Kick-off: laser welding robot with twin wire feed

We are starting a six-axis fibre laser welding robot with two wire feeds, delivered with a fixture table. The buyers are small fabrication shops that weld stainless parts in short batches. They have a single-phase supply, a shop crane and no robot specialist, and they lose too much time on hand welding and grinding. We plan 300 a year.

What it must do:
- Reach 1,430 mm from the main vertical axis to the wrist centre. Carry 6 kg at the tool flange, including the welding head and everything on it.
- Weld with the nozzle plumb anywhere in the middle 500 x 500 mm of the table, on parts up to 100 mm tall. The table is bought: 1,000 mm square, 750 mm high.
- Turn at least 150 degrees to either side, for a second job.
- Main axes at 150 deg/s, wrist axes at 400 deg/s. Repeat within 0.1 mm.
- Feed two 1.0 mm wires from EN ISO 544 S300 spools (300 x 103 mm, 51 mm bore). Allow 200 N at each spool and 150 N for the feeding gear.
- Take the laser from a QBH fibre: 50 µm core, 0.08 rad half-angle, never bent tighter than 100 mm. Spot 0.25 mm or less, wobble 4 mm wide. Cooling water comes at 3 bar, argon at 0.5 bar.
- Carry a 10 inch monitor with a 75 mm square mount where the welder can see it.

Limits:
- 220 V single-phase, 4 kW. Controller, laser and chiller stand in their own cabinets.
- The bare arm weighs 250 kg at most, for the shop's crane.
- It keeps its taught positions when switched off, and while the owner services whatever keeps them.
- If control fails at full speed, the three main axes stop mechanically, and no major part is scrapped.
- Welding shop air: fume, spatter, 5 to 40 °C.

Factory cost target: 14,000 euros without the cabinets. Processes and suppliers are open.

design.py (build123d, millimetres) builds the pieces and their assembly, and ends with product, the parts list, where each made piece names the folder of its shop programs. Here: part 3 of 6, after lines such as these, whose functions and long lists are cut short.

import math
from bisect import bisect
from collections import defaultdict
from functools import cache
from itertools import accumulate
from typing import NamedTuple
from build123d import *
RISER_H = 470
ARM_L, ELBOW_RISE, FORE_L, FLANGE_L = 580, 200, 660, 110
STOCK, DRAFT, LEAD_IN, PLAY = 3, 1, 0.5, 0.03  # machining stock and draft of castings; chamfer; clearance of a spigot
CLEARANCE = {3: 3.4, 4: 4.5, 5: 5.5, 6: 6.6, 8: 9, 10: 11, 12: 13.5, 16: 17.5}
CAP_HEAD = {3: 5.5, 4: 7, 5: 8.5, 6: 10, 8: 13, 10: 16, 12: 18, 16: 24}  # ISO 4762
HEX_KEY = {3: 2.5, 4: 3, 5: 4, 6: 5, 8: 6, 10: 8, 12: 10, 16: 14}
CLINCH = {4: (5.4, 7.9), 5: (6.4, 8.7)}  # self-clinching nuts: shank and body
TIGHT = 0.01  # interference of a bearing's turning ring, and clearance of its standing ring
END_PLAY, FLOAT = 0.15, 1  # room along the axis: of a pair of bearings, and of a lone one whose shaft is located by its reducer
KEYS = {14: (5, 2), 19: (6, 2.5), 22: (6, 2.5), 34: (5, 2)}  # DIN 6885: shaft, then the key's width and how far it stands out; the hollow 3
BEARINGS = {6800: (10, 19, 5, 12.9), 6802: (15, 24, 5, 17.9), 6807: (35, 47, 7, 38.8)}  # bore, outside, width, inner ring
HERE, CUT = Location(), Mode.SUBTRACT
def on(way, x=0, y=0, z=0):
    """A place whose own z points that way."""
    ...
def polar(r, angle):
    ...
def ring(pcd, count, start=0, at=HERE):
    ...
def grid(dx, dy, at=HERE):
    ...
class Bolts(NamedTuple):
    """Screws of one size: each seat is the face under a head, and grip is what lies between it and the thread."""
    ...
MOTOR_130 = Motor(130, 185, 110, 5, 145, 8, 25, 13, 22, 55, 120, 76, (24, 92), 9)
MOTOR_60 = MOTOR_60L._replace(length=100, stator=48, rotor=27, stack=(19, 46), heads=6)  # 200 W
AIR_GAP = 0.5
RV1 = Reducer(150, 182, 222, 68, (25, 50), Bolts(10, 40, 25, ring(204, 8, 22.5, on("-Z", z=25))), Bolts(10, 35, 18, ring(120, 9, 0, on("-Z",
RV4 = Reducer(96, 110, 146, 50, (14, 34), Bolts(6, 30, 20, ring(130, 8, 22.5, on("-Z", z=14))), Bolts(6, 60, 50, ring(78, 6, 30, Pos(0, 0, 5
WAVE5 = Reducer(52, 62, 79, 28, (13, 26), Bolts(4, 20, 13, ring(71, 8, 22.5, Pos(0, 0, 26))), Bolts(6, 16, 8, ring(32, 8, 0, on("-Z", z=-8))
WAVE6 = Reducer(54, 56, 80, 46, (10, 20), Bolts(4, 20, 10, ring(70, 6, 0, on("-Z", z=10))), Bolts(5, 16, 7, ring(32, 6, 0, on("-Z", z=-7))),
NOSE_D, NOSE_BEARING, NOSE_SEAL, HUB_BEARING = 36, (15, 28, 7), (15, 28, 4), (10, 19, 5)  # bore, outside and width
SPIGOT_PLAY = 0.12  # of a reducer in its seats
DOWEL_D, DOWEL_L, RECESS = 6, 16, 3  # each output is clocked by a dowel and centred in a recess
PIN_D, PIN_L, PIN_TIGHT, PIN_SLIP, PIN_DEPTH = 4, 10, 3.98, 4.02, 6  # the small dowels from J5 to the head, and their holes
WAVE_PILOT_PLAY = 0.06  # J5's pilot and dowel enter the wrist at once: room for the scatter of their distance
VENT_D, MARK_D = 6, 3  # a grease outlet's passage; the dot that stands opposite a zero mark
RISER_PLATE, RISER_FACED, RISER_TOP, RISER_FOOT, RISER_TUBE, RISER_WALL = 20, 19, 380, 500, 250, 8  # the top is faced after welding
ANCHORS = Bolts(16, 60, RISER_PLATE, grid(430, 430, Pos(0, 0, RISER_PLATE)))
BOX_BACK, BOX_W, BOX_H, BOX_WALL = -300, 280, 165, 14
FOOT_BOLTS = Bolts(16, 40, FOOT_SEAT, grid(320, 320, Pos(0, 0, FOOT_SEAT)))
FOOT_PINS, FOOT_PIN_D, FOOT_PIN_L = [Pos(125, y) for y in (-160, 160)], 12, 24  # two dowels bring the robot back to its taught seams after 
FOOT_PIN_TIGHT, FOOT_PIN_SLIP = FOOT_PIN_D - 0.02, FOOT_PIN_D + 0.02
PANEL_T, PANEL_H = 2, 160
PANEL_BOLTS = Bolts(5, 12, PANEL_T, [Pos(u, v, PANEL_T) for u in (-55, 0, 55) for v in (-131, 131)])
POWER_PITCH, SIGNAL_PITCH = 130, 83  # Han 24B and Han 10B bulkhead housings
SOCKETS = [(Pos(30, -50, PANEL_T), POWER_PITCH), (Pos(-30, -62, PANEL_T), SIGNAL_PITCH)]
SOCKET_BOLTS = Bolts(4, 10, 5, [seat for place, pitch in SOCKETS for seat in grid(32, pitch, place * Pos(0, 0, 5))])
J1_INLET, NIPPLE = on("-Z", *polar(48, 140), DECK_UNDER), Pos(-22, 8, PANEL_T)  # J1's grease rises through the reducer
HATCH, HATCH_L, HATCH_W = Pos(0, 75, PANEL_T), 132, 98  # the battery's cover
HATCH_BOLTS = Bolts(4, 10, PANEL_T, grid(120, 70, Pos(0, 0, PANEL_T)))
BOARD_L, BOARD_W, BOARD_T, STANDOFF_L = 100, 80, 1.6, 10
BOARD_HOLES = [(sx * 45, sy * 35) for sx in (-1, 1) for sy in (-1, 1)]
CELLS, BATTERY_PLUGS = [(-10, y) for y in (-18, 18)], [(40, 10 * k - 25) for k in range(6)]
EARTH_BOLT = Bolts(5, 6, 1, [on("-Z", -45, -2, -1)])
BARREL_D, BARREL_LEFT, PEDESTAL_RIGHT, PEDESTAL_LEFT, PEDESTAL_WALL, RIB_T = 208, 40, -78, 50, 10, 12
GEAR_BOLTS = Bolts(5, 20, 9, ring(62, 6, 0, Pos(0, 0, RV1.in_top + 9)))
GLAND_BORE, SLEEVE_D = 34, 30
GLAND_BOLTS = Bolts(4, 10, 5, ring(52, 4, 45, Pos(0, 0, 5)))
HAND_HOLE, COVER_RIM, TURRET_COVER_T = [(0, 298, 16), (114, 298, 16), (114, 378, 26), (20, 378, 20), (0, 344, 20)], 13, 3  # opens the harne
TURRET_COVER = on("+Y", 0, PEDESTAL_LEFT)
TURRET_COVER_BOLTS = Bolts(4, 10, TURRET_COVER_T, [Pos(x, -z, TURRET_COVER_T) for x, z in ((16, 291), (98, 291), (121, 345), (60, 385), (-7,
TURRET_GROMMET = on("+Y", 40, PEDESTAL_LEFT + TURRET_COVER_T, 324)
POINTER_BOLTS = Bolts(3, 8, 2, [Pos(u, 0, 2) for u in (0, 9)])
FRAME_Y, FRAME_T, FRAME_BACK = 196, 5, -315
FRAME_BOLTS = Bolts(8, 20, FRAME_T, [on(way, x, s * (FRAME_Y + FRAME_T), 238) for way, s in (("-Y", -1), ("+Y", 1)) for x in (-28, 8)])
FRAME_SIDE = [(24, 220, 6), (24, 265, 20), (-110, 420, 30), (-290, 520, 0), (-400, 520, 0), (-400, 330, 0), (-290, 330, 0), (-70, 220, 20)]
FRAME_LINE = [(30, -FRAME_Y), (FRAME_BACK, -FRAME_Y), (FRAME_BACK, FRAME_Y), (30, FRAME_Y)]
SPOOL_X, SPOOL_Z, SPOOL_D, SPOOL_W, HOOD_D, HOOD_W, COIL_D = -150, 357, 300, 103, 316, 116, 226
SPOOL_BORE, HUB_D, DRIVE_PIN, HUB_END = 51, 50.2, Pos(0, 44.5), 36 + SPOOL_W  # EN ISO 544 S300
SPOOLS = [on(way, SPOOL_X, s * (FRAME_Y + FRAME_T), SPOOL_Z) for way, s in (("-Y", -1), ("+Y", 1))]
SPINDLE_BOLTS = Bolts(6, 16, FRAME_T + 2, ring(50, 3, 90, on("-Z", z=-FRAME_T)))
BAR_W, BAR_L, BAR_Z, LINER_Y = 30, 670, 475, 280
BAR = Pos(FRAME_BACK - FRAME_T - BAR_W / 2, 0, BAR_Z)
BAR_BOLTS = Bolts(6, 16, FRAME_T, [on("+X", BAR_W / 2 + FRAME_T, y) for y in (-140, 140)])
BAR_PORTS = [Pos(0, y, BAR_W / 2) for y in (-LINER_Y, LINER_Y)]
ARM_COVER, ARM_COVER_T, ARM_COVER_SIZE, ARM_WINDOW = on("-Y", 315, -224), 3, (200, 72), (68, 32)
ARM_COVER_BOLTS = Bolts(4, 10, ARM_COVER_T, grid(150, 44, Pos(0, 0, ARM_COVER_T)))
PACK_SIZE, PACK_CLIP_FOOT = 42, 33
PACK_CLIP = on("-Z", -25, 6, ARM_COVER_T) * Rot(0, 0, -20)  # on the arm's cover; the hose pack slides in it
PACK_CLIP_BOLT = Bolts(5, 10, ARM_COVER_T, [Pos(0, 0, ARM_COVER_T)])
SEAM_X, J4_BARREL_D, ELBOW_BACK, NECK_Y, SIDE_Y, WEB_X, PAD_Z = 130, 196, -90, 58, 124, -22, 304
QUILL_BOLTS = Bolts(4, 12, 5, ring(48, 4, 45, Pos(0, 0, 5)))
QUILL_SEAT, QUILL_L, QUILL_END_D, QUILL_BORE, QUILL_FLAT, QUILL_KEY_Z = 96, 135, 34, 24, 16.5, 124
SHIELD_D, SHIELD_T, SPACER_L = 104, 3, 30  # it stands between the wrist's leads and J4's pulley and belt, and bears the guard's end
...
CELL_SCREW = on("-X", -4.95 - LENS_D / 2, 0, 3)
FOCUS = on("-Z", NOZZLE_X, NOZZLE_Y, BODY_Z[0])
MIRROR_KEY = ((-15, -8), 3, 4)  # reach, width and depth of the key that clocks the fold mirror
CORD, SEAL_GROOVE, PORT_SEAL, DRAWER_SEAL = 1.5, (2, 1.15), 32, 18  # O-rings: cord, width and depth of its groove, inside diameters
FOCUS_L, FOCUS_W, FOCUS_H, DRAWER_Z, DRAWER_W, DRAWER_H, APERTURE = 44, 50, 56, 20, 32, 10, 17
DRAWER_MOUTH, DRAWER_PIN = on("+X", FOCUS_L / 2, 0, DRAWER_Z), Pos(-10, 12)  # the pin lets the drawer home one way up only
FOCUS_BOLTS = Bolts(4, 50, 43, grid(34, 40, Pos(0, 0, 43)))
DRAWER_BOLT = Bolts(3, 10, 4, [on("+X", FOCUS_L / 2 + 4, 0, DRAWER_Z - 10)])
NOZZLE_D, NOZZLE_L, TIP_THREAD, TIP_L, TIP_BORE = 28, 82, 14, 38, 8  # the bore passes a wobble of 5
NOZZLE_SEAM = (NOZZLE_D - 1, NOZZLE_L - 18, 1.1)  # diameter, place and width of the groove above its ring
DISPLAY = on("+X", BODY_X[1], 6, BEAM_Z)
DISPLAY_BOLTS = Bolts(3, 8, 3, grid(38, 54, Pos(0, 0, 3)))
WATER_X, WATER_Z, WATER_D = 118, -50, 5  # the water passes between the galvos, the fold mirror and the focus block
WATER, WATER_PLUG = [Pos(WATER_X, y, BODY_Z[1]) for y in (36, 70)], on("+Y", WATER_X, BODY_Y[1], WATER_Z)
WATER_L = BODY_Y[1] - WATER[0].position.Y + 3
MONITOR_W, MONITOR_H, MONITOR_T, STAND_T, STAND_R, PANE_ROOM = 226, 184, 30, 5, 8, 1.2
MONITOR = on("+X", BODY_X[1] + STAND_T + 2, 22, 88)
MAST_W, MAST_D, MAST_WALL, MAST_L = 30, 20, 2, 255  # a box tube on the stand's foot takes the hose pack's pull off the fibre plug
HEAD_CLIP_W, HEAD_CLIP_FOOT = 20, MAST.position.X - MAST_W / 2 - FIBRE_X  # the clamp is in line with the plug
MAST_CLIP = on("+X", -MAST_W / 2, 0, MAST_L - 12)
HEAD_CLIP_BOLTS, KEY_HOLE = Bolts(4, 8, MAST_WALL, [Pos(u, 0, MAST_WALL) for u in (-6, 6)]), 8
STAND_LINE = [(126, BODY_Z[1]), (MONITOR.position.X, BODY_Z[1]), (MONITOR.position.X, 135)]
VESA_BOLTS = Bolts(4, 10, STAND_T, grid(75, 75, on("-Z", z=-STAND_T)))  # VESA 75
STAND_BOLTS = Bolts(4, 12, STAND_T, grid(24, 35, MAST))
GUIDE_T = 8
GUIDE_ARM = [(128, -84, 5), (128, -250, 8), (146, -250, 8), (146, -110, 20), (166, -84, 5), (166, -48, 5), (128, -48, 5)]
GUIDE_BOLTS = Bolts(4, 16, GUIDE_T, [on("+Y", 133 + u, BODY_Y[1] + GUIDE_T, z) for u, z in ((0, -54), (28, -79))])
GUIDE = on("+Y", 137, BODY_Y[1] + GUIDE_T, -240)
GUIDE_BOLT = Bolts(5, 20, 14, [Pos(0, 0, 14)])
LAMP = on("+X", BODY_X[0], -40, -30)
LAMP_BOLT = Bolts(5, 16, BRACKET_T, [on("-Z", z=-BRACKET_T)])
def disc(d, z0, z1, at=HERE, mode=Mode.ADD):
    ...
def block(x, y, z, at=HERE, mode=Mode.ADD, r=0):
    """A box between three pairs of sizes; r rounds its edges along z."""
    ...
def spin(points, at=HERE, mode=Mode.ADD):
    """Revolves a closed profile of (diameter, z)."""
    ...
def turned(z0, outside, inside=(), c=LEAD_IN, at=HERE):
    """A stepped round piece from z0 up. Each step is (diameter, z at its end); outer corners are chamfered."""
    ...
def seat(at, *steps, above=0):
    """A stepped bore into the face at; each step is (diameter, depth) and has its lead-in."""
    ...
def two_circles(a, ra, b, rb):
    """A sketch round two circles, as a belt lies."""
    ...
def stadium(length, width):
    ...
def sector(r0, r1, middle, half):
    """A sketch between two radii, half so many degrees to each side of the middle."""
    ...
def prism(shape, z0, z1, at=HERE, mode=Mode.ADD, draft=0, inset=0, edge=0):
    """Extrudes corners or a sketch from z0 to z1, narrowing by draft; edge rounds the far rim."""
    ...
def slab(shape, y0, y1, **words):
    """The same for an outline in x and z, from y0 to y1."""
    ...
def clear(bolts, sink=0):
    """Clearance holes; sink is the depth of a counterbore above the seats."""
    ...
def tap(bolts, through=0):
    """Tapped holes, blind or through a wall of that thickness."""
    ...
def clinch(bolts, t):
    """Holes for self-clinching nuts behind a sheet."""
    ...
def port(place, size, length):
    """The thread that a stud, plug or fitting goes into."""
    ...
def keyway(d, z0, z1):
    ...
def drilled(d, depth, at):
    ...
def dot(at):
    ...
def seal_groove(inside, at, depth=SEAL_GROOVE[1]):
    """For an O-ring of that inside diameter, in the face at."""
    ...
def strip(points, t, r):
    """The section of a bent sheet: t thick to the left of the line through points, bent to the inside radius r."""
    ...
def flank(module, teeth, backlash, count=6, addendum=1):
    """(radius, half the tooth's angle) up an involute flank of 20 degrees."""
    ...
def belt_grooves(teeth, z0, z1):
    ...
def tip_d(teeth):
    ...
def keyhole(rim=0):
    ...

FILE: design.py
def pulley(teeth, bore, hub_d, spigot=0, nose=(BEARINGS[6802][3] - 0.4, 0, 1)):
    """Its nose (diameter, from, to) stops on a bearing's inner ring."""
    top = HUB_L + CHEEK_T + TEETH_W
    steps = [(nose[0], nose[2]), (hub_d, HUB_L), (tip_d(teeth) + 5, HUB_L + CHEEK_T), (tip_d(teeth), top)]
    with BuildPart() as wheel:
        turned(nose[1], steps + [(spigot, top + CHEEK_T)] * bool(spigot), [(bore, top + CHEEK_T * bool(spigot))], c=0.3)
        belt_grooves(teeth, HUB_L + CHEEK_T, top)
        keyway(bore, nose[1], top + CHEEK_T)
        disc(4, 0, hub_d, on("+Y", z=5.2), CUT)
    return wheel.part


def make_small_pulley():
    return pulley(SMALL, 14, 25, spigot=CHEEK_BORE + 0.07)


def make_large_pulley():
    return pulley(LARGE, 14, 25)


def make_j5_pulley():
    """It has no hub, since it runs close to the reducer's bearing."""
    top = CHEEK_T + TEETH_W
    with BuildPart() as wheel:
        turned(0, [(tip_d(SMALL) + 5, CHEEK_T), (tip_d(SMALL), top), (CHEEK_BORE + 0.07, top + CHEEK_T)], [(WAVE5.in_d, top + CHEEK_T)], c=0.3)
        belt_grooves(SMALL, CHEEK_T, top)
        keyway(WAVE5.in_d, 0, top + CHEEK_T)
        disc(3, 0, tip_d(SMALL) / 2, J5_PULLEY_SCREW, CUT)
    return wheel.part


def make_j4_pulley():
    return pulley(J4_TEETH, QUILL_END_D, 47, nose=(BEARINGS[6807][3] - 0.4, FLOOR_Y - PULLEY_Y, 0))


def make_pulley_cheek():
    with BuildPart() as cheek:
        turned(0, [(tip_d(SMALL) + 5, CHEEK_T)], [(CHEEK_BORE, CHEEK_T)], c=0)
    return cheek.part


def make_idler_pulley():
    _, outside, width, inner = BEARINGS[6800]
    with BuildPart() as wheel:
        top = 2 * TEETH_W + CHEEK_T
        turned(0, [(tip_d(SMALL), TEETH_W), (tip_d(LARGE) + 5, TEETH_W + CHEEK_T), (tip_d(LARGE), top)], [(outside - TIGHT, width), (inner + 4, top - width - 2), (outside - TIGHT, top)], c=0.3)
        belt_grooves(SMALL, 0, TEETH_W)
        belt_grooves(LARGE, TEETH_W + CHEEK_T, top)
    return wheel.part


def make_idler_seat():
    d, _, _, inner = BEARINGS[6800]
    with BuildPart() as stub:
        turned(0, [(IDLER_D, PLATE_T), (inner - 0.3, IDLER_Z), (d - TIGHT, IDLER_END)], c=0.3)
        slots(IDLER_BOLTS.seats)
        tap(port(Pos(0, 0, IDLER_END), 4, 7.2))
    return stub.part


def slot_outline():
    return stadium(CLEARANCE[4] + 2 * PLATE_TRAVEL, CLEARANCE[4])


def slots(seats):
    """Slots along x, for tensioning a belt."""
    prism(slot_outline(), -10, 10, [Pos(s.position.X, s.position.Y) for s in seats], CUT)


def make_trunnion():
    _, outside, width, inner = BEARINGS[6802]
    with BuildPart() as trunnion:
        turned(TRUNNION_IN, [(TRUNNION_D - PLAY, WRIST_Y), (RETAINER_D - 1, WRIST_Y + 6), (BEARINGS[6807][3] - 0.3, TRUNNION_JOURNAL), (BEARINGS[6807][0] + TIGHT, PULLEY_Y)],
               [(outside + TIGHT, TRUNNION_IN + width), (inner + 3, OUTER_BEARING_Y - END_PLAY), (outside + TIGHT, PULLEY_Y)])
        clear(TRUNNION_BOLTS)
    return trunnion.part

def make_bearing_retainer():
    _, outside, width, inner = BEARINGS[6807]
    with BuildPart() as retainer:
        turned(FLOOR_Y - width, [(RETAINER_D - PLAY, FLOOR_Y), (78, FLOOR_Y + 6)], [(outside + TIGHT, FLOOR_Y), (inner + 4, FLOOR_Y + 6)])
        clear(RETAINER_BOLTS)
        tap(JACKING, through=6)
    return retainer.part


def make_cross_shaft():
    d, _, width, inner = BEARINGS[6802]
    with BuildPart() as shaft:
        turned(10, [(12 - 0.02, TRUNNION_IN), (d + TIGHT, TRUNNION_IN + width), (inner - 0.4, OUTER_BEARING_Y), (d + TIGHT, PULLEY_Y), (14 - 0.02, PULLEY_Y + 23)], c=0.3)
        block((5.5, 8), (-5, 5), (MITRE_SCREW_Z - 3, MITRE_SCREW_Z + 3), mode=CUT)  # flat for the gear's set screw
        prism(key_outline(14), 4, 10, on("+X", z=PULLEY_Y + 12), CUT)
    return shaft.part


def key_outline(d, length=16, over=0):
    return stadium(length, KEYS[d][0] + over)


def make_tool_flange():
    with BuildPart() as flange:  # z = 0 is the tool face
        back = J6_REDUCER.position.X - FLANGE_L
        end = back - JOURNAL_L
        turned(end, [(J6_SEAL[0], back + 2), (J6_SEAL[0] + 8, -6), (J6_SEAL[0] - 6, 0)], [(WAVE6.flange_d + 3, back - RECESS), (WAVE6.out_d, back), (12, back + 7), (45, -4), (55, 0)])
        spin([(J6_SEAL[0] - 1.4, end), (J6_SEAL[0], end), (J6_SEAL[0], end + 1.5)], mode=CUT)  # lead-in for the seal's lip
        clear(WAVE6.out_bolts.at(on("-Z", z=back)))
        disc(PIN_TIGHT, -WAVE6.out_bolts.grip, 0, on("-Z", z=back) * WAVE6.pin, CUT)
        tap(TOOL_TAPS)
        drilled(PIN_SLIP, PIN_DEPTH, TOOL_PIN)
        dot(FLANGE_DOT)
    return flange.part


def make_head_adapter():
    with BuildPart() as adapter:
        turned(-3, [(55 - PLAY, 0), (90, ADAPTER_T)])
        clear(TOOL_BOLTS, sink=ADAPTER_T)
        tap(ADAPTER_BOLTS, through=ADAPTER_T + 3)
        disc(PIN_TIGHT, 0, ADAPTER_T + 3, [TOOL_PIN, *ADAPTER_PINS], CUT)
    return adapter.part


def make_beam_stop():
    with BuildPart() as plug:
        turned(-BEAM_STOP_L, [(BEAM_STOP_D + 0.04, 0)])
    return plug.part


def make_feeder_spacer():
    with BuildPart() as spacer:
        turned(0, [(25, SPACER_H)], [(CLEARANCE[6], SPACER_H)])
    return spacer.part


def make_nozzle():
    with BuildPart() as nozzle:
        spin([(18, -10), (PORT_D - 2, -10), (PORT_D, -9), (PORT_D, -3), (PORT_D - 2.4, -3), (PORT_D - 2.4, 0), (38, 0), (38, 4), (NOZZLE_D, 22), (NOZZLE_D, NOZZLE_L - 8),
              (20, NOZZLE_L), (TIP_THREAD, NOZZLE_L), (TIP_THREAD, NOZZLE_L - 14), (TIP_THREAD - 1, NOZZLE_L - 14), (TIP_THREAD - 1, 50), (18, 50 - 1.5)])
        d, z, width = NOZZLE_SEAM
        spin([(d, z), (NOZZLE_D, z), (NOZZLE_D, z + width), (d, z + width)], mode=CUT)
    return nozzle.part


def make_nozzle_tip():
    with BuildPart() as tip:
        spin([(9, -9), (TIP_THREAD - 1.4, -9), (TIP_THREAD, -8.3), (TIP_THREAD, -2), (TIP_THREAD - 1.6, -2), (TIP_THREAD - 1.6, 0), (17, 0), (17, 6), (10, TIP_L), (TIP_BORE, TIP_L), (TIP_BORE, 16), (9, 16 - 0.3)])
    return tip.part


# ================================================================ plate, sheet and tube
def make_riser_foot():
    with BuildPart() as plate:
        block((-RISER_FOOT / 2, RISER_FOOT / 2), (-RISER_FOOT / 2, RISER_FOOT / 2), (0, RISER_PLATE), r=30)
        disc(200, 0, RISER_PLATE, mode=CUT)
        clear(ANCHORS)
    return plate.part


def make_riser_column():
    with BuildPart() as tube:
        for half, r, mode in ((RISER_TUBE / 2, 2 * RISER_WALL, Mode.ADD), (RISER_TUBE / 2 - RISER_WALL, RISER_WALL, CUT)):
            block((-half, half), (-half, half), (0, RISER_H - RISER_PLATE - RISER_FACED), r=r, mode=mode)
    return tube.part


def make_riser_top():
    with BuildPart() as plate:
        block((-RISER_TOP / 2, RISER_TOP / 2), (-RISER_TOP / 2, RISER_TOP / 2), (-RISER_FACED, 0), r=30)
        disc(200, -RISER_FACED, 0, mode=CUT)
        tap(FOOT_BOLTS, through=RISER_FACED)
        drilled(FOOT_PIN_TIGHT, FOOT_PIN_L / 2, FOOT_PINS)
    return plate.part


def make_connector_plate():
    with BuildPart() as plate:
        block((-PANEL_H / 2, PANEL_H / 2), (-BOX_W / 2, BOX_W / 2), (0, PANEL_T), r=6)
        clear(PANEL_BOLTS)
        for place, pitch in SOCKETS:
            block((-17.5, 17.5), (11.5 - pitch / 2, pitch / 2 - 11.5), (-PANEL_T, 0), place, CUT, r=2)
        block((-BOARD_L / 2 - 2, BOARD_L / 2 + 2), (-BOARD_W / 2 - 2, BOARD_W / 2 + 2), (-PANEL_T, 0), HATCH, CUT, r=3)
        disc(CLEARANCE[8], -PANEL_T, 0, NIPPLE, CUT)
        for bolts in (SOCKET_BOLTS, HATCH_BOLTS.at(HATCH), EARTH_BOLT):
            clinch(bolts, PANEL_T)
    return plate.part


def make_battery_cover():
    with BuildPart() as plate:
        block((-HATCH_L / 2, HATCH_L / 2), (-HATCH_W / 2, HATCH_W / 2), (0, PANEL_T), r=4)
        clear(HATCH_BOLTS)
        disc(4.2, 0, PANEL_T, [Pos(x, y) for x, y in BOARD_HOLES], CUT)
    return plate.part


def make_battery_board():
    with BuildPart() as board:
        block((-BOARD_L / 2, BOARD_L / 2), (-BOARD_W / 2, BOARD_W / 2), (0, BOARD_T))
        disc(3.2, 0, BOARD_T, [Pos(x, y) for x, y in BOARD_HOLES], CUT)
        disc(3.8, 0, BOARD_T, [Pos(x + s * 15.9, y) for x, y in CELLS for s in (-1, 1)], CUT)  # for the Bulgin BX0036 holders of two C cells
    return board.part


def make_motor_plate():
    with BuildPart() as plate:
        prism(PLATE, -PLATE_T, 0)
        disc(MOTOR_60.pilot + 0.2, -PLATE_T, 0, mode=CUT)
        slots(PLATE_BOLTS.seats)
        tap(MOTOR_60.bolts, through=PLATE_T)
    return plate.part


def make_turret_cover():
    with BuildPart() as plate:
        slab(HAND_HOLE, PEDESTAL_LEFT, PEDESTAL_LEFT + TURRET_COVER_T, inset=-COVER_RIM)
        disc(GLAND_BORE, -TURRET_COVER_T, 0, TURRET_GROMMET, CUT)
        clear(TURRET_COVER_BOLTS.at(TURRET_COVER))
    return plate.part


def make_arm_cover():
    with BuildPart() as plate:
        prism(stadium(*ARM_COVER_SIZE), 0, ARM_COVER_T)
        clear(ARM_COVER_BOLTS)
        clear(PACK_CLIP_BOLT.at(PACK_CLIP))
    return plate.part


def make_j4_shield():
    with BuildPart() as plate:
        disc(SHIELD_D, 0, SHIELD_T)
        disc(GUARD_D + 0.5, 0, SHIELD_T, mode=CUT)
        clear(SHIELD_BOLTS)
        clear(SHIELD_CLIP_BOLT.at(SHIELD_CLIP))
    return plate.part


def make_elbow_back():
    with BuildPart() as plate:
        prism(keyhole(BACK_RIM), -ELBOW_BACK, BACK_T - ELBOW_BACK, on("-X"))
        clear(BACK_BOLTS)
    return plate.part


def make_filter_cover():
    with BuildPart() as plate:
        block((0, FILTER_SIZE[0]), (-FILTER_SIZE[1] / 2, FILTER_SIZE[1] / 2), (0, FILTER_T), r=2)
        clear(FILTER_BOLT)
    return plate.part


def make_zero_plate():
    with BuildPart() as plate:
        block((-13, 13), (-5.5, 5.5), (0, 1.5), r=1.5)
        clear(ZERO_BOLTS)
        block((-0.15, 0.15), (-5.5, 5.5), (1.2, 1.5), mode=CUT)
    return plate.part


def make_zero_pointer():
    with BuildPart() as plate:
        block((-54, 15), (-8, 8), (0, 2), r=2)
        clear(POINTER_BOLTS)
        block((-54, -40), (-0.15, 0.15), (1.7, 2), mode=CUT)
    return plate.part


def make_spool_frame():
    with BuildPart() as frame:
        prism(strip(FRAME_LINE, FRAME_T, FRAME_T + 1), 100, 600)
        slab(FRAME_SIDE, -300, 300, mode=Mode.INTERSECT)
        block((-50, 50), (-120, 120), (-20, 20), on("-X", FRAME_BACK, 0, 405), CUT, r=30)
        clear(FRAME_BOLTS)
        clear(SPINDLE_BOLTS.at(*SPOOLS))
        clear(BAR_BOLTS.at(BAR))
    return frame.part


def make_liner_bar():
    with BuildPart() as bar:
        Box(BAR_W, BAR_L, BAR_W)
        tap(BAR_BOLTS)
        tap(port(BAR_PORTS, 8, 10), through=BAR_W)
    return bar.part


def make_feeder_deck():
    with BuildPart() as deck:
        prism(FEED_DECK, PAD_Z, PAD_Z + DECK_T)
        clear(DECK_BOLTS)
        tap(FEED_BOLTS.at(FEEDER), through=DECK_T)
        tap(POST_BOLTS.at(POST), through=DECK_T)
    return deck.part


def make_feeder_case():
    eaves = FEED_H - (FEED_Y - RIDGE_Y)
    with BuildPart() as case:
        slab(strip(FEED_LINE, FEED_T, FEED_T), -FEED_Y, FEED_Y)
        prism([(-1, -FEED_Y - 1, 0), (eaves - 3, -FEED_Y - 1, 0), (FEED_H - 1, 1 - RIDGE_Y, 0), (FEED_H, 1 - RIDGE_Y, 0), (FEED_H, RIDGE_Y - 1, 0), (FEED_H - 1, RIDGE_Y - 1, 0), (eaves - 3, FEED_Y + 1, 0), (-1, FEED_Y + 1, 0)], -200, 200, on("+X"), Mode.INTERSECT)
        clear(FEED_BOLTS)
        clear(CASE_BOLTS)
        disc(CLEARANCE[8], -FEED_T, 0, FEED_FITTINGS, CUT)
        disc(WIRE_PORT_D, -FEED_T, 0, WIRE_PORTS, CUT)
        disc(LEAD_HOLE, -FEED_T, 0, FEED_LEADS, CUT)
    return case.part


def make_feeder_spine():
    with BuildPart() as spine:
        x = FEED_L / 2 - FEED_T
        slab([(-x, FEED_T, FEED_T + 1), (x, FEED_T, FEED_T + 1), (x, FEED_H, 0), (-x, FEED_H, 0)], -SPINE_T / 2, SPINE_T / 2)
        tap(DRIVE_BOLTS.at(*FEED_DRIVES), through=SPINE_T)
        tap(CASE_BOLTS)
    return spine.part


def hinge_line(s):
    """The hinge axis of the lid on side s: x along it, y toward the lid."""
    return Pos(0, s * (RIDGE_Y + 2), FEED_H + RIDGE_T + HINGE_RISE) * Rot(0, 0, 90 - 90 * s)


def hinges(s):
    return [hinge_line(s) * Pos(x, 0) for x in (-HINGE_X, HINGE_X)]


RIDGE_BOLTS = HINGE_BOLTS.at(*[h * Rot(0, 0, 180) for s in (-1, 1) for h in hinges(s)])
LID_BOLTS = HINGE_BOLTS.at(Pos(-HINGE_X, 0), Pos(HINGE_X, 0))


def make_feeder_ridge():
    with BuildPart() as ridge:
        block((-FEED_L / 2 - 4, FEED_L / 2 + 4), (-RIDGE_Y + 3, RIDGE_Y - 3), (FEED_H, FEED_H + RIDGE_T), r=2)
        clinch(RIDGE_BOLTS, RIDGE_T)
    return ridge.part


LID_HEM = Vector(ROOF, -HINGE_RISE) + Vector(*polar(LID_SIDE, -45))
LID_LINE = [LID_HEM + Vector(*polar(LID_LIP, -135)), LID_HEM, (ROOF, -HINGE_RISE), (7, -HINGE_RISE)]
LID_PANEL = Pos(0, ROOF, -HINGE_RISE) * Rot(-45, 0, 0)  # outer face of the lid's side
WINDOW_STUDS = grid(WINDOW_L + 12, WINDOW_H + 12, LID_PANEL * WINDOW_AT * on("-Z"))
HANDLE_BOLTS = Bolts(4, 8, FEED_T, [LID_PANEL * HANDLE_AT * on("-Z", x, 0, -FEED_T) for x in (-HANDLE_L / 2, HANDLE_L / 2)])
HANDLE_TAPS = HANDLE_BOLTS._replace(seats=[on("-Z", x, 0, -FEED_T) for x in (-HANDLE_L / 2, HANDLE_L / 2)])


def make_feeder_lid():
    with BuildPart() as lid:
        prism(strip(LID_LINE, FEED_T, FEED_T), -FEED_L / 2 - 1, FEED_L / 2 + 1, Plane.YZ.location)
        block((-WINDOW_L / 2, WINDOW_L / 2), (-WINDOW_H / 2, WINDOW_H / 2), (-3, 1), LID_PANEL * WINDOW_AT, CUT, r=3)
        disc(3, 0, FEED_T, WINDOW_STUDS, CUT)
        clear(HANDLE_BOLTS)
        clinch(LID_BOLTS, FEED_T)
    return lid.part


def make_lid_window():
    with BuildPart() as pane:
        x, y = WINDOW_L / 2 + 12, WINDOW_H / 2 + 12
        block((-x, x), (-y, y), (-3, 0), r=4)
        disc(CLEARANCE[3], -3, 0, grid(WINDOW_L + 12, WINDOW_H + 12), CUT)
    return pane.part


def make_post_foot():
    with BuildPart() as foot:
        disc(POST_FOOT_D, 0, POST_FOOT_T)
        disc(10, 0, POST_FOOT_T, mode=CUT)
        clear(POST_BOLTS)
    return foot.part


def make_post():
    with BuildPart() as tube:
        turned(0, [(POST_D, POST_L)], [(POST_D - 2 * POST_WALL, POST_L)], c=0)
    return tube.part


def make_saddle_floor():
    with BuildPart() as floor:
        slab(sector(SADDLE_R, SADDLE_R + SADDLE_T, 90, SADDLE_ARC / 2), -SADDLE_W / 2, SADDLE_W / 2)
        for s in (-1, 1):
            block((-STRAP_W / 2 - 1, STRAP_W / 2 + 1), (s * PACK_SIZE / 2, s * SADDLE_W), (0, 2 * SADDLE_R), STRAPS, CUT)
    return floor.part


def make_saddle_cheek():
    with BuildPart() as cheek:
        prism(sector(SADDLE_R - 4, SADDLE_R - 4 + SADDLE_H, 90, SADDLE_ARC / 2), 0, SADDLE_T)
    return cheek.part


def make_monitor_stand():
    z, y = BODY_Z[1], MONITOR.position.Y
    with BuildPart() as stand:
        slab(strip(STAND_LINE, STAND_T, STAND_R), y - 48, y + 48)
        prism([(z - 1, -26, 0), (0, -26, 0), (35, y - 48, 0), (136, y - 48, 0), (136, y + 48, 0), (35, y + 48, 0), (0, 26, 0), (z - 1, 26, 0)], -200, 0, on("-X"), Mode.INTERSECT)
        block((-28, 28), (-28, 28), (-STAND_T, 0), MONITOR, CUT, r=8)
        clear(STAND_BOLTS)
        clear(VESA_BOLTS.at(MONITOR))
    return stand.part


def make_clamp_mast():
    with BuildPart() as tube:
        for wall, mode in ((0, Mode.ADD), (MAST_WALL, CUT)):
            block((wall - MAST_W / 2, MAST_W / 2 - wall), (wall - MAST_D / 2, MAST_D / 2 - wall), (0, MAST_L), mode=mode)
        clear(HEAD_CLIP_BOLTS.at(MAST_CLIP))
        disc(KEY_HOLE, 1, MAST_W, HEAD_CLIP_BOLTS.at(MAST_CLIP).seats, CUT)
    return tube.part


def make_guide_arm():
    with BuildPart() as arm:
        slab(GUIDE_ARM, BODY_Y[1], BODY_Y[1] + GUIDE_T)
        clear(GUIDE_BOLTS)
        tap(GUIDE_BOLT.at(GUIDE), through=GUIDE_T)
    return arm.part


# ================================================================ laser head's blocks
def make_head_bracket():
    with BuildPart() as bracket:
        slab(BRACKET_SIDE, *BRACKET_Y)
        for s, side, web in zip((-1, 1), BRACKET_Y, WEB_Y):
            slab(BRACKET_BAY, side, web, mode=CUT)
            block((-50, BRACKET_BACK), (s * TOP_LEG_Y, side), (BRACKET_LOW, 10), mode=CUT)
        prism(stadium(*KEY_SLOT), -BRACKET_T, 0, KEY_SLOTS, CUT)
        disc(PIN_SLIP, 0, BRACKET_T, BODY_PINS, CUT)
        drilled(PIN_SLIP, PIN_DEPTH, [TOOL * pin for pin in ADAPTER_PINS])
        for bolts in (ADAPTER_BOLTS.at(TOOL), BODY_BOLTS, LAMP_BOLT.at(LAMP)):
            clear(bolts)
    return bracket.part


def mirror_key(play=0):
    reach, width, _ = MIRROR_KEY
    return [(x, s * (width + play) / 2, width / 2 - 0.1) for x, s in zip((*reach, *reach[::-1]), (-1, -1, 1, 1))]


def make_head_body():
    with BuildPart() as body:
        block(BODY_X, BODY_Y, BODY_Z, r=3)
        prism(BODY_POCKET, BODY_Z[0], BODY_Z[0] + POCKET_DEPTH, mode=CUT)
        prism(DEEP_POCKET, BODY_Z[0], BODY_Z[0] + DEEP_DEPTH, mode=CUT)
        drilled(BEAM_D, BODY_Z[1] - BEAM_Z + 8, BLOCKS[0])
        for mouth, depth in zip(BEAM_STOPS, (BODY_X[1] - FIBRE_X, BODY_Y[1])):
            drilled(BEAM_D, depth, mouth)
            seat(mouth, (BEAM_STOP_D, BEAM_STOP_L))
        disc(PORT_D, *BODY_Z, Pos(NOZZLE_X, NOZZLE_Y), CUT)
        prism(mirror_key(0.02), -MIRROR_KEY[2] - 0.5, 0, BLOCKS[1], CUT)
        seal_groove(PORT_SEAL, [*BLOCKS, FOCUS])
        drilled(PIN_TIGHT, PIN_DEPTH, BODY_PINS)
        for galvo, depth in zip(GALVOS, (-BODY_Y[0] + 12, BEAM_Z - BODY_Z[0] + 12)):
            seat(galvo, (GALVO_D, depth))
        drilled(4.2, BODY_Z[1] - WATER_Z + 4, WATER)
        drilled(WATER_D, WATER_L, WATER_PLUG)
        disc(5, -8, 0, WATER, CUT)
        disc(6, -8, 0, WATER_PLUG, CUT)
        for bolts in (BODY_BOLTS, CAP_BOLTS.at(*GALVOS), GALVO_BOLTS.at(*GALVOS), BLOCK_BOLTS.at(*BLOCKS), FOCUS_BOLTS.at(FOCUS), DISPLAY_BOLTS.at(DISPLAY), STAND_BOLTS, GUIDE_BOLTS):
            tap(bolts)
    return body.part


def make_galvo_cap():
    with BuildPart() as cap:
        block((-CAP_W / 2, CAP_W / 2), (-CAP_W / 2, CAP_W / 2), (0, CAP_H), r=3)
        block(CAP_PAD, CAP_PAD, (CAP_H, CAP_H + CAP_PAD_H), r=3)
        disc(38, 0, CAP_H - 3, mode=CUT)
        disc(LEAD_HOLE, -4, 0, CAP_LEAD, CUT)
        clear(CAP_BOLTS, sink=4)
    return cap.part


def make_optics_block():
    with BuildPart() as column:
        block((-BLOCK_W / 2, BLOCK_W / 2), (-BLOCK_W / 2, BLOCK_W / 2), (0, BLOCK_H), r=3)
        seat(on("-Z"), (LENS_D, LENS_H))
        disc(PORT_D - PORT_PITCH, 0, BLOCK_H, mode=CUT)
        disc(PORT_D, BLOCK_H - 14, BLOCK_H, mode=CUT)
        disc(3, -6, 3, CELL_SCREW, CUT)
        tap(FILTER_BOLT.at(FILTER_COVER))
        clear(BLOCK_BOLTS, sink=8)
    return column.part

def drawer_slot(play=0):
    return [(x * (DRAWER_H / 2 - play), y * (DRAWER_W / 2 - play), 4.5 - play) for x, y in ((-1, -1), (1, -1), (1, 1), (-1, 1))]


def make_focus_block():
    with BuildPart() as column:
        block((-FOCUS_L / 2, FOCUS_L / 2), (-FOCUS_W / 2, FOCUS_W / 2), (0, FOCUS_H), r=3)
        seat(on("-Z"), (LENS_D, LENS_H))
        disc(APERTURE, 0, FOCUS_H, mode=CUT)
        disc(PORT_D - PORT_PITCH, DRAWER_Z + DRAWER_H, FOCUS_H, mode=CUT)
        disc(PORT_D, FOCUS_H - 14, FOCUS_H, mode=CUT)
        disc(3, -6, 5, CELL_SCREW, CUT)
        prism(drawer_slot(), -FOCUS_L / 2 - 14, 0, DRAWER_MOUTH, CUT)
        prism(drawer_slot(-1), 0, -1, DRAWER_MOUTH, CUT, draft=45)
        drilled(PIN_TIGHT, PIN_L - 2, DRAWER_MOUTH * DRAWER_PIN)
        disc(5, 0, FOCUS_W, on("+Y", z=35), CUT)  # shielding gas
        tap(DRAWER_BOLT)
        clear(FOCUS_BOLTS, sink=14)
    return column.part


# ================================================================ bought parts
@cache
def make_screw(size, length):
    with BuildPart() as screw:
        head, tip = CAP_HEAD[size], min(0.12 * size, 0.6)
        spin([(0, -length), (size - 2 * tip, -length), (size, tip - length), (size, 0), (head, 0), (head, 0.9 * size), (head - 0.18 * size, size), (0, size)])
        with BuildSketch(Plane.XY.offset(size)):
            RegularPolygon(HEX_KEY[size] / 2, 6, major_radius=False)
        extrude(amount=-0.55 * size, mode=CUT)
    return screw.part


def make_set_screw(size, length):
    with BuildPart() as screw:
        tip = min(0.12 * size, 0.6)
        spin([(0, -length), (size - 2 * tip, -length), (size, tip - length), (size, 0), (0, 0)])
        with BuildSketch():
            RegularPolygon(size / 4, 6, major_radius=False)
        extrude(amount=-0.45 * size, mode=CUT)
    return screw.part


def make_button_screw():
    with BuildPart() as screw:
        spin([(0, -8), (3.1, -8), (4, -7.52), (4, 0), (7.6, 0), (7.6, 0.33), (6.9, 0.88), (3.1, 2.2), (0, 2.2)])
        with BuildSketch(Plane.XY.offset(2.2)):
            RegularPolygon(1.25, 6, major_radius=False)
        extrude(amount=-1.3, mode=CUT)
    return screw.part


def hexagon(across, z0, z1):
    with BuildSketch() as sketch:
        RegularPolygon(across / 2, 6, major_radius=False)
    prism(sketch.sketch, z0, z1)


def make_nut():
    with BuildPart() as nut:
        hexagon(13, 0, 6.8)
        disc(8, 0, 6.8, mode=CUT)
    return nut.part


def make_lock_nut():
    with BuildPart() as nut:
        hexagon(5.5, 0, 2.4)
        spin([(0, 2.4), (5.2, 2.4), (4.4, 4), (0, 4)])
        disc(3, 0, 4, mode=CUT)
    return nut.part


def make_shield_spacer():
    with BuildPart() as spacer:
        hexagon(7, 0, SPACER_L)
        disc(4, -8, 0)
        tap(SPACER_TAP)
    return spacer.part


def make_window_stud():
    with BuildPart() as stud:
        spin([(0, 0), (3, 0), (3, 9.64), (2.28, 10), (0, 10)])
    return stud.part


def make_ring(inside, outside, width):
    with BuildPart() as tube:
        turned(0, [(outside, width)], [(inside, width)], c=0)
    return tube.part


def make_guard_ring():
    with BuildPart() as clip:
        turned(0, [(RING_D, RING_T)], [(RING_GROOVE, RING_T)], c=0)
        block((0, RING_D), (-1.5, 1.5), (0, RING_T), mode=CUT)
    return clip.part


def make_inner_ring(number):
    bore, _, width, inner = BEARINGS[number]
    return make_ring(bore, inner, width)


def make_outer_ring(number):
    _, outside, width, inner = BEARINGS[number]
    return make_ring(inner + 0.4, outside, width)


def with_balls(race, mode=Mode.ADD):
    """A 6807's ring with the row of balls, or with their raceway."""
    _, _, width, inner = BEARINGS[6807]
    with BuildPart() as part:
        add(race)
        with Locations((0, 0, width / 2)):
            Torus(inner / 2 + 0.2, width / 4 + 0.05 * (mode == CUT), mode=mode)
    return part.part


def make_lip_seal(bore, outside, width):
    with BuildPart() as seal:
        spin([(outside + 0.2, 0), (outside + 0.2, width), (outside - 3, width), (outside - 3, 1.5), (bore + 4, 1.5), (bore + 3, width - 1), (bore - 0.4, width - 1), (bore - 0.4, width - 2), (bore + 1, 0)])
    return seal.part


def make_cord_ring(inside):
    with BuildPart() as seal:
        Torus((inside + CORD) / 2, CORD / 2)
    return seal.part


def make_dowel(d, length):
    with BuildPart() as pin:
        turned(0, [(d, length)], c=d / 10)
    return pin.part


def make_key():
    with BuildPart() as key:
        prism(key_outline(14, over=0.015), 0, KEYS[14][0])
    return key.part


def shaft_key(d, z0, z1):
    width, rise = KEYS[d]
    block((0, d / 2 + rise), (-width / 2, width / 2), (z0, z1))


def motor_bearing(m):
    """Outside and width of a rotor bearing, and where the two stand."""
    return round(2.1 * m.shaft), round(m.shaft / 2), (1, round(0.7 * m.length))


def make_motor_case(m):
    with BuildPart() as case:
        half, shoulder, (outside, width, _) = m.frame / 2, round(0.8 * m.length), motor_bearing(m)
        block((-half, half), (-half, half), (0, shoulder))
        disc(m.pcd + 2.8 * m.screw, 0, shoulder, mode=Mode.INTERSECT)
        block((-m.screw - 0.5, 30), (-30, 30), (m.flange, shoulder), [Rot(0, 0, a) * Pos(m.pcd / 2, 0) for a in range(45, 360, 90)], CUT)
        for k in range(3):  # seams of the end shield, the brake housing and the encoder's base
            z = round(m.length * (0.16, 0.54, 0.72)[k])
            for angle in range(0, 360, 90):
                block((half - 0.8, half), (-half, half), (z, z + 1), Rot(0, 0, angle), CUT)
        if m is MOTOR_130:  # cooling ribs round the brake
            for angle in range(0, 360, 90):
                block((half - 4, half), (-2.5, 2.5), (round(0.66 * m.length), shoulder), [Rot(0, 0, angle) * Pos(0, y) for y in range(-30, 31, 10)], CUT)
        turned(shoulder, [(0.78 * m.frame, m.length)], c=m.frame / 30)
        turned(-m.pilot_h, [(m.pilot - PLAY, 1)])
        for k in range(2):
            block((-m.socket, m.socket), (-m.socket / 2 - 4, m.socket / 2), (-m.socket / 2, m.socket / 2), m.plug(k), r=2)
        room, rear = round(0.8 * m.frame), round(0.7 * m.length)
        spin([(0, -m.pilot_h), (m.shaft + 0.2, -m.pilot_h), (m.shaft + 0.2, 1), (outside, 1), (outside, width + 2), (room, width + 2), (room, rear - 1), (outside, rear - 1),
              (outside, rear + width), (m.shaft + 2, rear + width), (m.shaft + 2, shoulder + 1), (round(0.66 * m.frame), shoulder + 1), (round(0.66 * m.frame), m.length - 3), (0, m.length - 3)], mode=CUT)
        disc(m.stator, width + 2, m.stack[1] + m.heads + 1, mode=CUT)
        clear(m.bolts)
    return case.part


def make_motor_stator(m):
    with BuildPart() as stator:
        (z0, z1), winding = m.stack, round(0.9 * m.stator)
        turned(z0 - m.heads, [(winding, z0), (m.stator, z1), (winding, z1 + m.heads)], [(m.rotor + 2 * AIR_GAP, z1 + m.heads)], c=0)
    return stator.part


def make_motor_rotor(m):
    with BuildPart() as rotor:
        turned(-m.shaft_l, [(m.shaft - 0.02, m.stack[0]), (m.rotor, m.stack[1]), (m.shaft - 0.02, round(0.8 * m.length)), (8, m.length - 6)])
        shaft_key(m.shaft, 3 - m.shaft_l, -m.pilot_h - 8)
        if m.centre_tap.seats:
            tap(m.centre_tap)
    return rotor.part


def make_motor_brake(m):
    with BuildPart() as brake:
        z0, z1 = round(0.55 * m.length), round(0.7 * m.length) - 1
        turned(z0, [(round(0.74 * m.frame), z0 + 2), (round(0.6 * m.frame), z0 + 4), (round(0.74 * m.frame), z1)], [(m.shaft + 0.4, z1)], c=0)
    return brake.part


def make_motor_encoder(m):
    with BuildPart() as encoder:
        turned(round(0.8 * m.length) + 1, [(round(0.58 * m.frame), m.length - 5)], [(8.4, m.length - 5)])
    return encoder.part


def make_motor_bearing(m):
    outside, width, _ = motor_bearing(m)
    return make_ring(m.shaft + 0.05, outside, width)


def core_d(r):
    return min(r.out_d, r.body_d - 10)


def make_reducer_case(r):
    with BuildPart() as case:
        f0, f1 = r.flange
        steps = [(r.body_d - SPIGOT_PLAY, f0), (r.flange_d - SPIGOT_PLAY, f1)]
        if r.nose:
            turned(7, steps + [(r.body_d - SPIGOT_PLAY, r.length + 3.5), (NOSE_D, r.nose)], [(core_d(r) + 0.2, r.length + 0.5), (NOSE_BEARING[1], r.nose)])
        else:
            turned(7, steps + [(r.body_d - SPIGOT_PLAY, r.length - 1)], [(core_d(r) + 0.2, r.length - 1)])
        disc(core_d(r) + 6.2, f0 + 2, f1 - 2, mode=CUT)  # race of the main bearing
        clear(r.case_bolts)
        if r.dowel:
            z = o_ring_z(r)
            spin([(r.body_d - 3.2, z - 1.4), (r.body_d, z - 1.4), (r.body_d, z + 1.4), (r.body_d - 3.2, z + 1.4)], mode=CUT)
    return case.part


def o_ring_z(r):
    return r.flange[1] + 7


def make_o_ring(r):
    with BuildPart() as seal:
        Torus(r.body_d / 2 - 0.6, 1)
    return seal.part


def hub_bearing_z(r):
    return r.length - 14 - HUB_BEARING[2]


def make_unit_bearing(bore, outside, width):
    return make_ring(bore + 0.05, outside, width)


def make_reducer_output(r):
    with BuildPart() as output:
        steps = [(r.out_d - SPIGOT_PLAY, 6.5)] * (r.out_d > core_d(r)) + [(core_d(r) - SPIGOT_PLAY, r.flange[0] + 2.05), (core_d(r) + 6, r.flange[1] - 2.05), (core_d(r) - SPIGOT_PLAY, r.length)]
        hollow = r.bore and r.bore not in KEYS
        if r.bore:
            turned(0, steps, [(r.bore + 1 if hollow else 12, 5.9), (r.in_d + 6.2, 15), (r.in_d + 0.2, r.length)])
            drilled(DOWEL_D + 0.02, DOWEL_L / 2 + 1, r.dowel * on("-Z"))
        else:
            turned(0, steps, [(0, hub_bearing_z(r)), (HUB_BEARING[1], r.length - 14), (core_d(r) - 8, r.length)])
            drilled(PIN_SLIP, PIN_DEPTH, r.pin * on("-Z"))
        if r is RV1:
            disc(VENT_D, 0, r.length, Pos(J1_INLET.position.X, J1_INLET.position.Y), CUT)  # grease passage
        if r is WAVE5:
            turned(-3, [(20 - WAVE_PILOT_PLAY, 1)])
        clear(r.out_bolts) if r is RV4 else tap(r.out_bolts)
    return output.part


def make_reducer_input(r):
    with BuildPart() as shaft:
        if r.bore in KEYS:
            turned(6, [(r.in_d + 6, 14.9), (r.in_d, r.in_top)], [(CLEARANCE[6], r.shaft_end), (r.bore, r.in_top)])
            keyway(r.bore, r.shaft_end, r.in_top)
        elif r.bore:
            turned(6, [(r.in_d + 6, 14.9), (r.in_d - PLAY, r.in_top)], [(r.bore, r.in_top)])
            tap(GEAR_BOLTS if r is RV1 else QUILL_BOLTS.at(Pos(0, 0, r.in_top)))
        else:  # wave generator, between its two bearings
            turned(hub_bearing_z(r) + 0.5, [(HUB_BEARING[0], r.length - 13), (core_d(r) - 8.2, r.length - 2), (NOSE_BEARING[0], r.nose + 1), (r.in_d - 0.02, r.in_top)], c=0.2)
            if r is WAVE5:
                shaft_key(r.in_d, r.nose + 2, r.in_top - 1)
            else:
                z = J6_REDUCER.position.X - MITRE_SCREW_Z
                block((5.5, 8), (-5, 5), (z - 3, z + 3), mode=CUT)
    return shaft.part


def make_mitre_gear():
    r, slant = MITRE_MODULE * MITRE_TEETH / 2, math.sqrt(0.5)
    side, toe = flank(MITRE_MODULE, MITRE_TEETH / slant, 0.2, 4), 0.72
    root = side[0][0] * slant
    with BuildPart() as gear:
        spin([(12, toe * (2 * r - root)), (2 * toe * root, toe * (2 * r - root)), (2 * root, 2 * r - root), (25, 2 * r - 12.5), (25, TRUNNION_IN - 0.8), (17.5, TRUNNION_IN - 0.8), (17.5, TRUNNION_IN), (12, TRUNNION_IN)])
        side = [(side[0][0] - 0.6, side[0][1])] + side
        heel = [Vector(q * slant, s * q * math.radians(a), 2 * r - q * slant) * 0.99 for s, row in ((-1, side), (1, side[::-1])) for q, a in row]
        tooth = loft([Face(Wire.make_polygon(heel)), Face(Wire.make_polygon([p * (toe + 0.02) for p in heel]))], ruled=True, mode=Mode.PRIVATE)
        with PolarLocations(0, MITRE_TEETH):
            add(tooth)
        disc(4, 0, 14, on("+X", z=MITRE_SCREW_Z), CUT)
    return gear.part


def make_belt(name, z1, z2):
    """From a pulley of z1 teeth at the origin to one of z2 teeth on +x; the teeth are left off"""
    with BuildPart() as belt:
        far = (centres(name, z1, z2), 0)
        for grow, mode in ((BELT_T, Mode.ADD), (0, CUT)):
            prism(two_circles((0, 0), tip_d(z1) / 2 + grow, far, tip_d(z2) / 2 + grow), -BELT_W / 2, BELT_W / 2, mode=mode)
    return belt.part


def make_buffer(d, height, bolt):
    with BuildPart() as buffer:
        turned(0, [(d, height)], c=1)
        clear(bolt, sink=height)
    return buffer.part


def make_harness_clip(bore, foot, bolt):
    """Its foot's face is z = 0, and the harness runs along x."""
    with BuildPart() as clip:
        band = on("+X", z=-foot)
        disc(bore + 4, -7, 7, band)
        disc(11, -foot, 0)
        disc(bore, -7, 7, band, CUT)
        tap(bolt, through=9)
    return clip.part


def make_head_clip():
    with BuildPart() as clip:
        band, half = on("+X", z=-HEAD_CLIP_FOOT), HEAD_CLIP_W / 2
        disc(PACK_SIZE + 4, -half, half, band)
        block((-half, half), (-8, 8), (-HEAD_CLIP_FOOT, 0))
        disc(PACK_SIZE, -half, half, band, CUT)
        tap(HEAD_CLIP_BOLTS, through=7.5)
    return clip.part


def make_pack_strap():
    with BuildPart() as strap:
        for grow, mode in ((STRAP_T, Mode.ADD), (0, CUT)):
            low, top, half = SADDLE_R - 0.1 - grow, SADDLE_R + SADDLE_T + PACK_SIZE + grow, PACK_SIZE / 2 + grow
            prism([(low, -half, grow), (top, -half, half - 0.1), (top, half, half - 0.1), (low, half, grow)], -STRAP_W / 2, STRAP_W / 2, on("+X"), mode)
    return strap.part


def socket_housing(pitch, face):
    """A bulkhead housing whose screws stand pitch apart, with its insert's face at that height."""
    half = pitch / 2
    block((-21.5, 21.5), (-half - 5, half + 5), (0, 5), r=4)
    block((-21, 21), (5.5 - half, half - 5.5), (5, 29), r=4)
    block((-17, 17), (12 - half, half - 12), (-14, 0), r=2)
    block((-17, 17), (10.5 - half, half - 10.5), (face, 29), mode=CUT, r=2)
    clear(SOCKET_BOLTS._replace(seats=grid(32, pitch, Pos(0, 0, 5))))


def make_power_socket():
    with BuildPart() as socket:
        socket_housing(POWER_PITCH, 14)
        modules = [14.7 * (k - 2.5) for k in range(6)]  # the last is a blank
        disc(4, 14, 24, [Pos(x, y) for y in modules[:3] for x in (-10, 0, 10)])
        disc(1.6, 14, 24, [Pos(x, y + v) for y in modules[3:5] for v in (-3, 3) for x in (-12.5, -7.5, -2.5, 2.5, 7.5, 12.5)])
    return socket.part


def make_encoder_socket():
    with BuildPart() as socket:
        socket_housing(SIGNAL_PITCH, 26)
        disc(2, 16, 26, [Pos(5 * (i - 2.5), 7 * (j - 3)) for i in range(6) for j in range(7)], CUT)
    return socket.part


def make_grease_nipple():
    with BuildPart() as nipple:
        hexagon(13, 0, 5)
        spin([(0, 5), (7, 5), (4.5, 9), (6.5, 12), (4.5, 15), (0, 15)])
        disc(8, -12, 0)
        disc(7, -24, -12)
        disc(2.5, -24, 15, mode=CUT)
    return nipple.part


def make_channel_plug():
    with BuildPart() as plug:
        turned(-15, [(CHANNEL_D + 1.6, 0), (CHANNEL_D + 4, 2)], [(CHANNEL_D - 8, -2), (0, 2)], c=0.8)
    return plug.part


def make_gland():
    with BuildPart() as gland:
        turned(0, [(62, 5), (41, 22), (43, 34)], [(GLAND_BORE - 1, 22), (SLEEVE_D, 34)], c=1)
        clear(GLAND_BOLTS)
    return gland.part


def make_grommet():
    with BuildPart() as grommet:
        turned(-TURRET_COVER_T - 4, [(GLAND_BORE + 3, -TURRET_COVER_T - 0.5), (GLAND_BORE + 1, 0), (44, 4)], [(28, 4)], c=1)
    return grommet.part


def make_lead_grommet():
    with BuildPart() as grommet:
        turned(-4.5, [(LEAD_HOLE + 1, -3.4), (LEAD_HOLE + 0.6, 0), (10, 2)], [(4.2, 2)], c=0.4)
    return grommet.part


def make_clinch_nut(size):
    shank, body = CLINCH[size]
    with BuildPart() as nut:
        turned(-0.9, [(shank, 0), (body, 2)], [(size, 2)], c=0)
    return nut.part


def make_spool_hood():
    with BuildPart() as hood:
        turned(0, [(HOOD_D, 6), (HOOD_D - 4, HOOD_W - 8), (HOOD_D, HOOD_W)], [(20, 2), (HOOD_D - 9, HOOD_W)], c=0)
        block((-15, 15), (-25, 25), (HOOD_D / 2 - 12, HOOD_D / 2 + 2), [on(way, z=HOOD_W * 0.65) for way in ("-Y", "+Y")], CUT, r=6)
        block((-24, 24), (-55, 55), (HOOD_D / 2 - 24, HOOD_D / 2 + 2), on("-X", z=HOOD_W * 0.65), CUT, r=6)  # the wire's way out
        clear(SPINDLE_BOLTS)
    return hood.part


def make_spool_spindle():
    with BuildPart() as spindle:
        turned(2, [(64, 14), (20, 100)])
        tap(SPINDLE_BOLTS, through=12)
    return spindle.part


def make_spool_hub():
    with BuildPart() as hub:
        turned(14, [(110, 18), (HUB_D, 18 + SPOOL_W), (40, HUB_END)], [(20.1, 102), (30, HUB_END)])
        turned(18, [(9, 30)], c=1, at=DRIVE_PIN)
    return hub.part


def make_spool_nut():
    with BuildPart() as nut:
        turned(18 + SPOOL_W, [(76, HUB_END - 10), (62, HUB_END + 4)], [(40, HUB_END + 4)], c=2)
        disc(10, HUB_END - 9, HUB_END + 4, ring(68, 8), CUT)
    return nut.part


def make_wire_spool():
    with BuildPart() as spool:
        turned(18, [(SPOOL_D, 22), (COIL_D, 14 + SPOOL_W), (SPOOL_D, 18 + SPOOL_W)], [(SPOOL_BORE, 24), (190, 12 + SPOOL_W), (SPOOL_BORE, 18 + SPOOL_W)], c=0)
        disc(10, 18, 24, DRIVE_PIN, CUT)
    return spool.part


def make_liner_fitting():
    with BuildPart() as fitting:
        hexagon(14, 0, 8)
        turned(8, [(11, 16), (13, 26)])
        disc(8, -10, 0)
        disc(3, -10, 26, mode=CUT)
    return fitting.part


def make_hose_fitting():
    with BuildPart() as fitting:
        hexagon(10, 0, 5)
        turned(5, [(10, 16), (8, 18), (11, 20)])
        disc(5, -5, 0)
        disc(2.5, -5, 20, mode=CUT)
    return fitting.part


ROLLER = Pos(0, -18.5, WIRE_Y - SPINE_T / 2)


def make_feed_drive():
    with BuildPart() as drive:
        z = ROLLER.position.Z
        block((-85, 85), (-42, 105), (0, DRIVE_BOLTS.grip), r=8)
        block((-62, 62), (-42, 40), (0, z - 8), r=10)
        disc(56, -55, 78, on("+X", 0, 70, 34))  # motor
        block((-40, 20), (38, 60), (10, 55))
        block((-62, 46), (38, 48), (z - 9, z + 9), r=4)  # pressure arm
        disc(36, z - 8, z + 7, Pos(0, 18.5))
        for x in (-62, 42):
            block((x, x + 20), (-10, 10), (z - 8, z + 8))
        disc(8, 9, 62, on("+Y", KNOB_X, 0, z))
        disc(3, -70, 70, on("+X", 0, 0, z), CUT)
        disc(12.1, -30, 0, ROLLER, CUT)
        clear(DRIVE_BOLTS)
    return drive.part


def make_feed_roller():
    with BuildPart() as roller:
        turned(-29, [(12, -7), (36, -0.6), (34.5, 0.6), (36, 7), (24, 13)], c=0)
        block((-12, 12), (-1.2, 1.2), (10, 13), mode=CUT)
    return roller.part


def make_feed_knob():
    with BuildPart() as knob:
        turned(0, [(17, 26), (24, 48)], [(8, 12), (0, 48)], c=2)
    return knob.part


def hinge_leaf(knuckles):
    block((-22, 22), (7, 25), (-HINGE_RISE, LEAF_T - HINGE_RISE), r=2)
    for x0, x1 in knuckles:
        disc(13, x0, x1, on("+X"))
        block((x0, x1), (0, 9), (-HINGE_RISE + 1, LEAF_T - HINGE_RISE))
    clear(HINGE_BOLTS)


def make_hinge_fixed():
    with BuildPart() as leaf:
        hinge_leaf([(-22, -7.6), (7.6, 22)])
        disc(6, -8, 8, on("+X"))
    return leaf.part


def make_hinge_moving():
    with BuildPart() as leaf:
        hinge_leaf([(-7.5, 7.5)])
        block((-6, 6), (-10, -4), (LEAF_T - HINGE_RISE, -1), Rot(45 - LID_STOP, 0, 0))  # stop
        disc(6.05, -8, 8, on("+X"), CUT)
    return leaf.part


def make_handle():
    with BuildPart() as handle:
        x = HANDLE_L / 2
        slab(strip([(-x + 4, 0), (-x + 4, 22), (x - 4, 22), (x - 4, 0)], 8, 8), -5, 5)
        tap(HANDLE_TAPS)
    return handle.part


def make_galvo(k):
    with BuildPart() as galvo:
        reach = (-BODY_Y[0], BEAM_Z - BODY_Z[0])[k]
        turned(10 - reach, [(GALVO_D - PLAY, 17)])
        block((-18, 18), (-5, 5), (0, 3), r=4.5)
        disc(2 * MIRROR_T + 1, 8 - reach, 11 - reach)
        block((-10, 10), ((-MIRROR_T, 0), (0, MIRROR_T))[k], (-reach - 9, 9 - reach), Rot(0, 0, -45))  # mirror: the first turns the beam ahead, the second to the left
        clear(GALVO_BOLTS)
    return galvo.part


def make_lens():
    with BuildPart() as lens:
        disc(LENS_D - 0.1, 0, LENS_H - 0.05)
    return lens.part
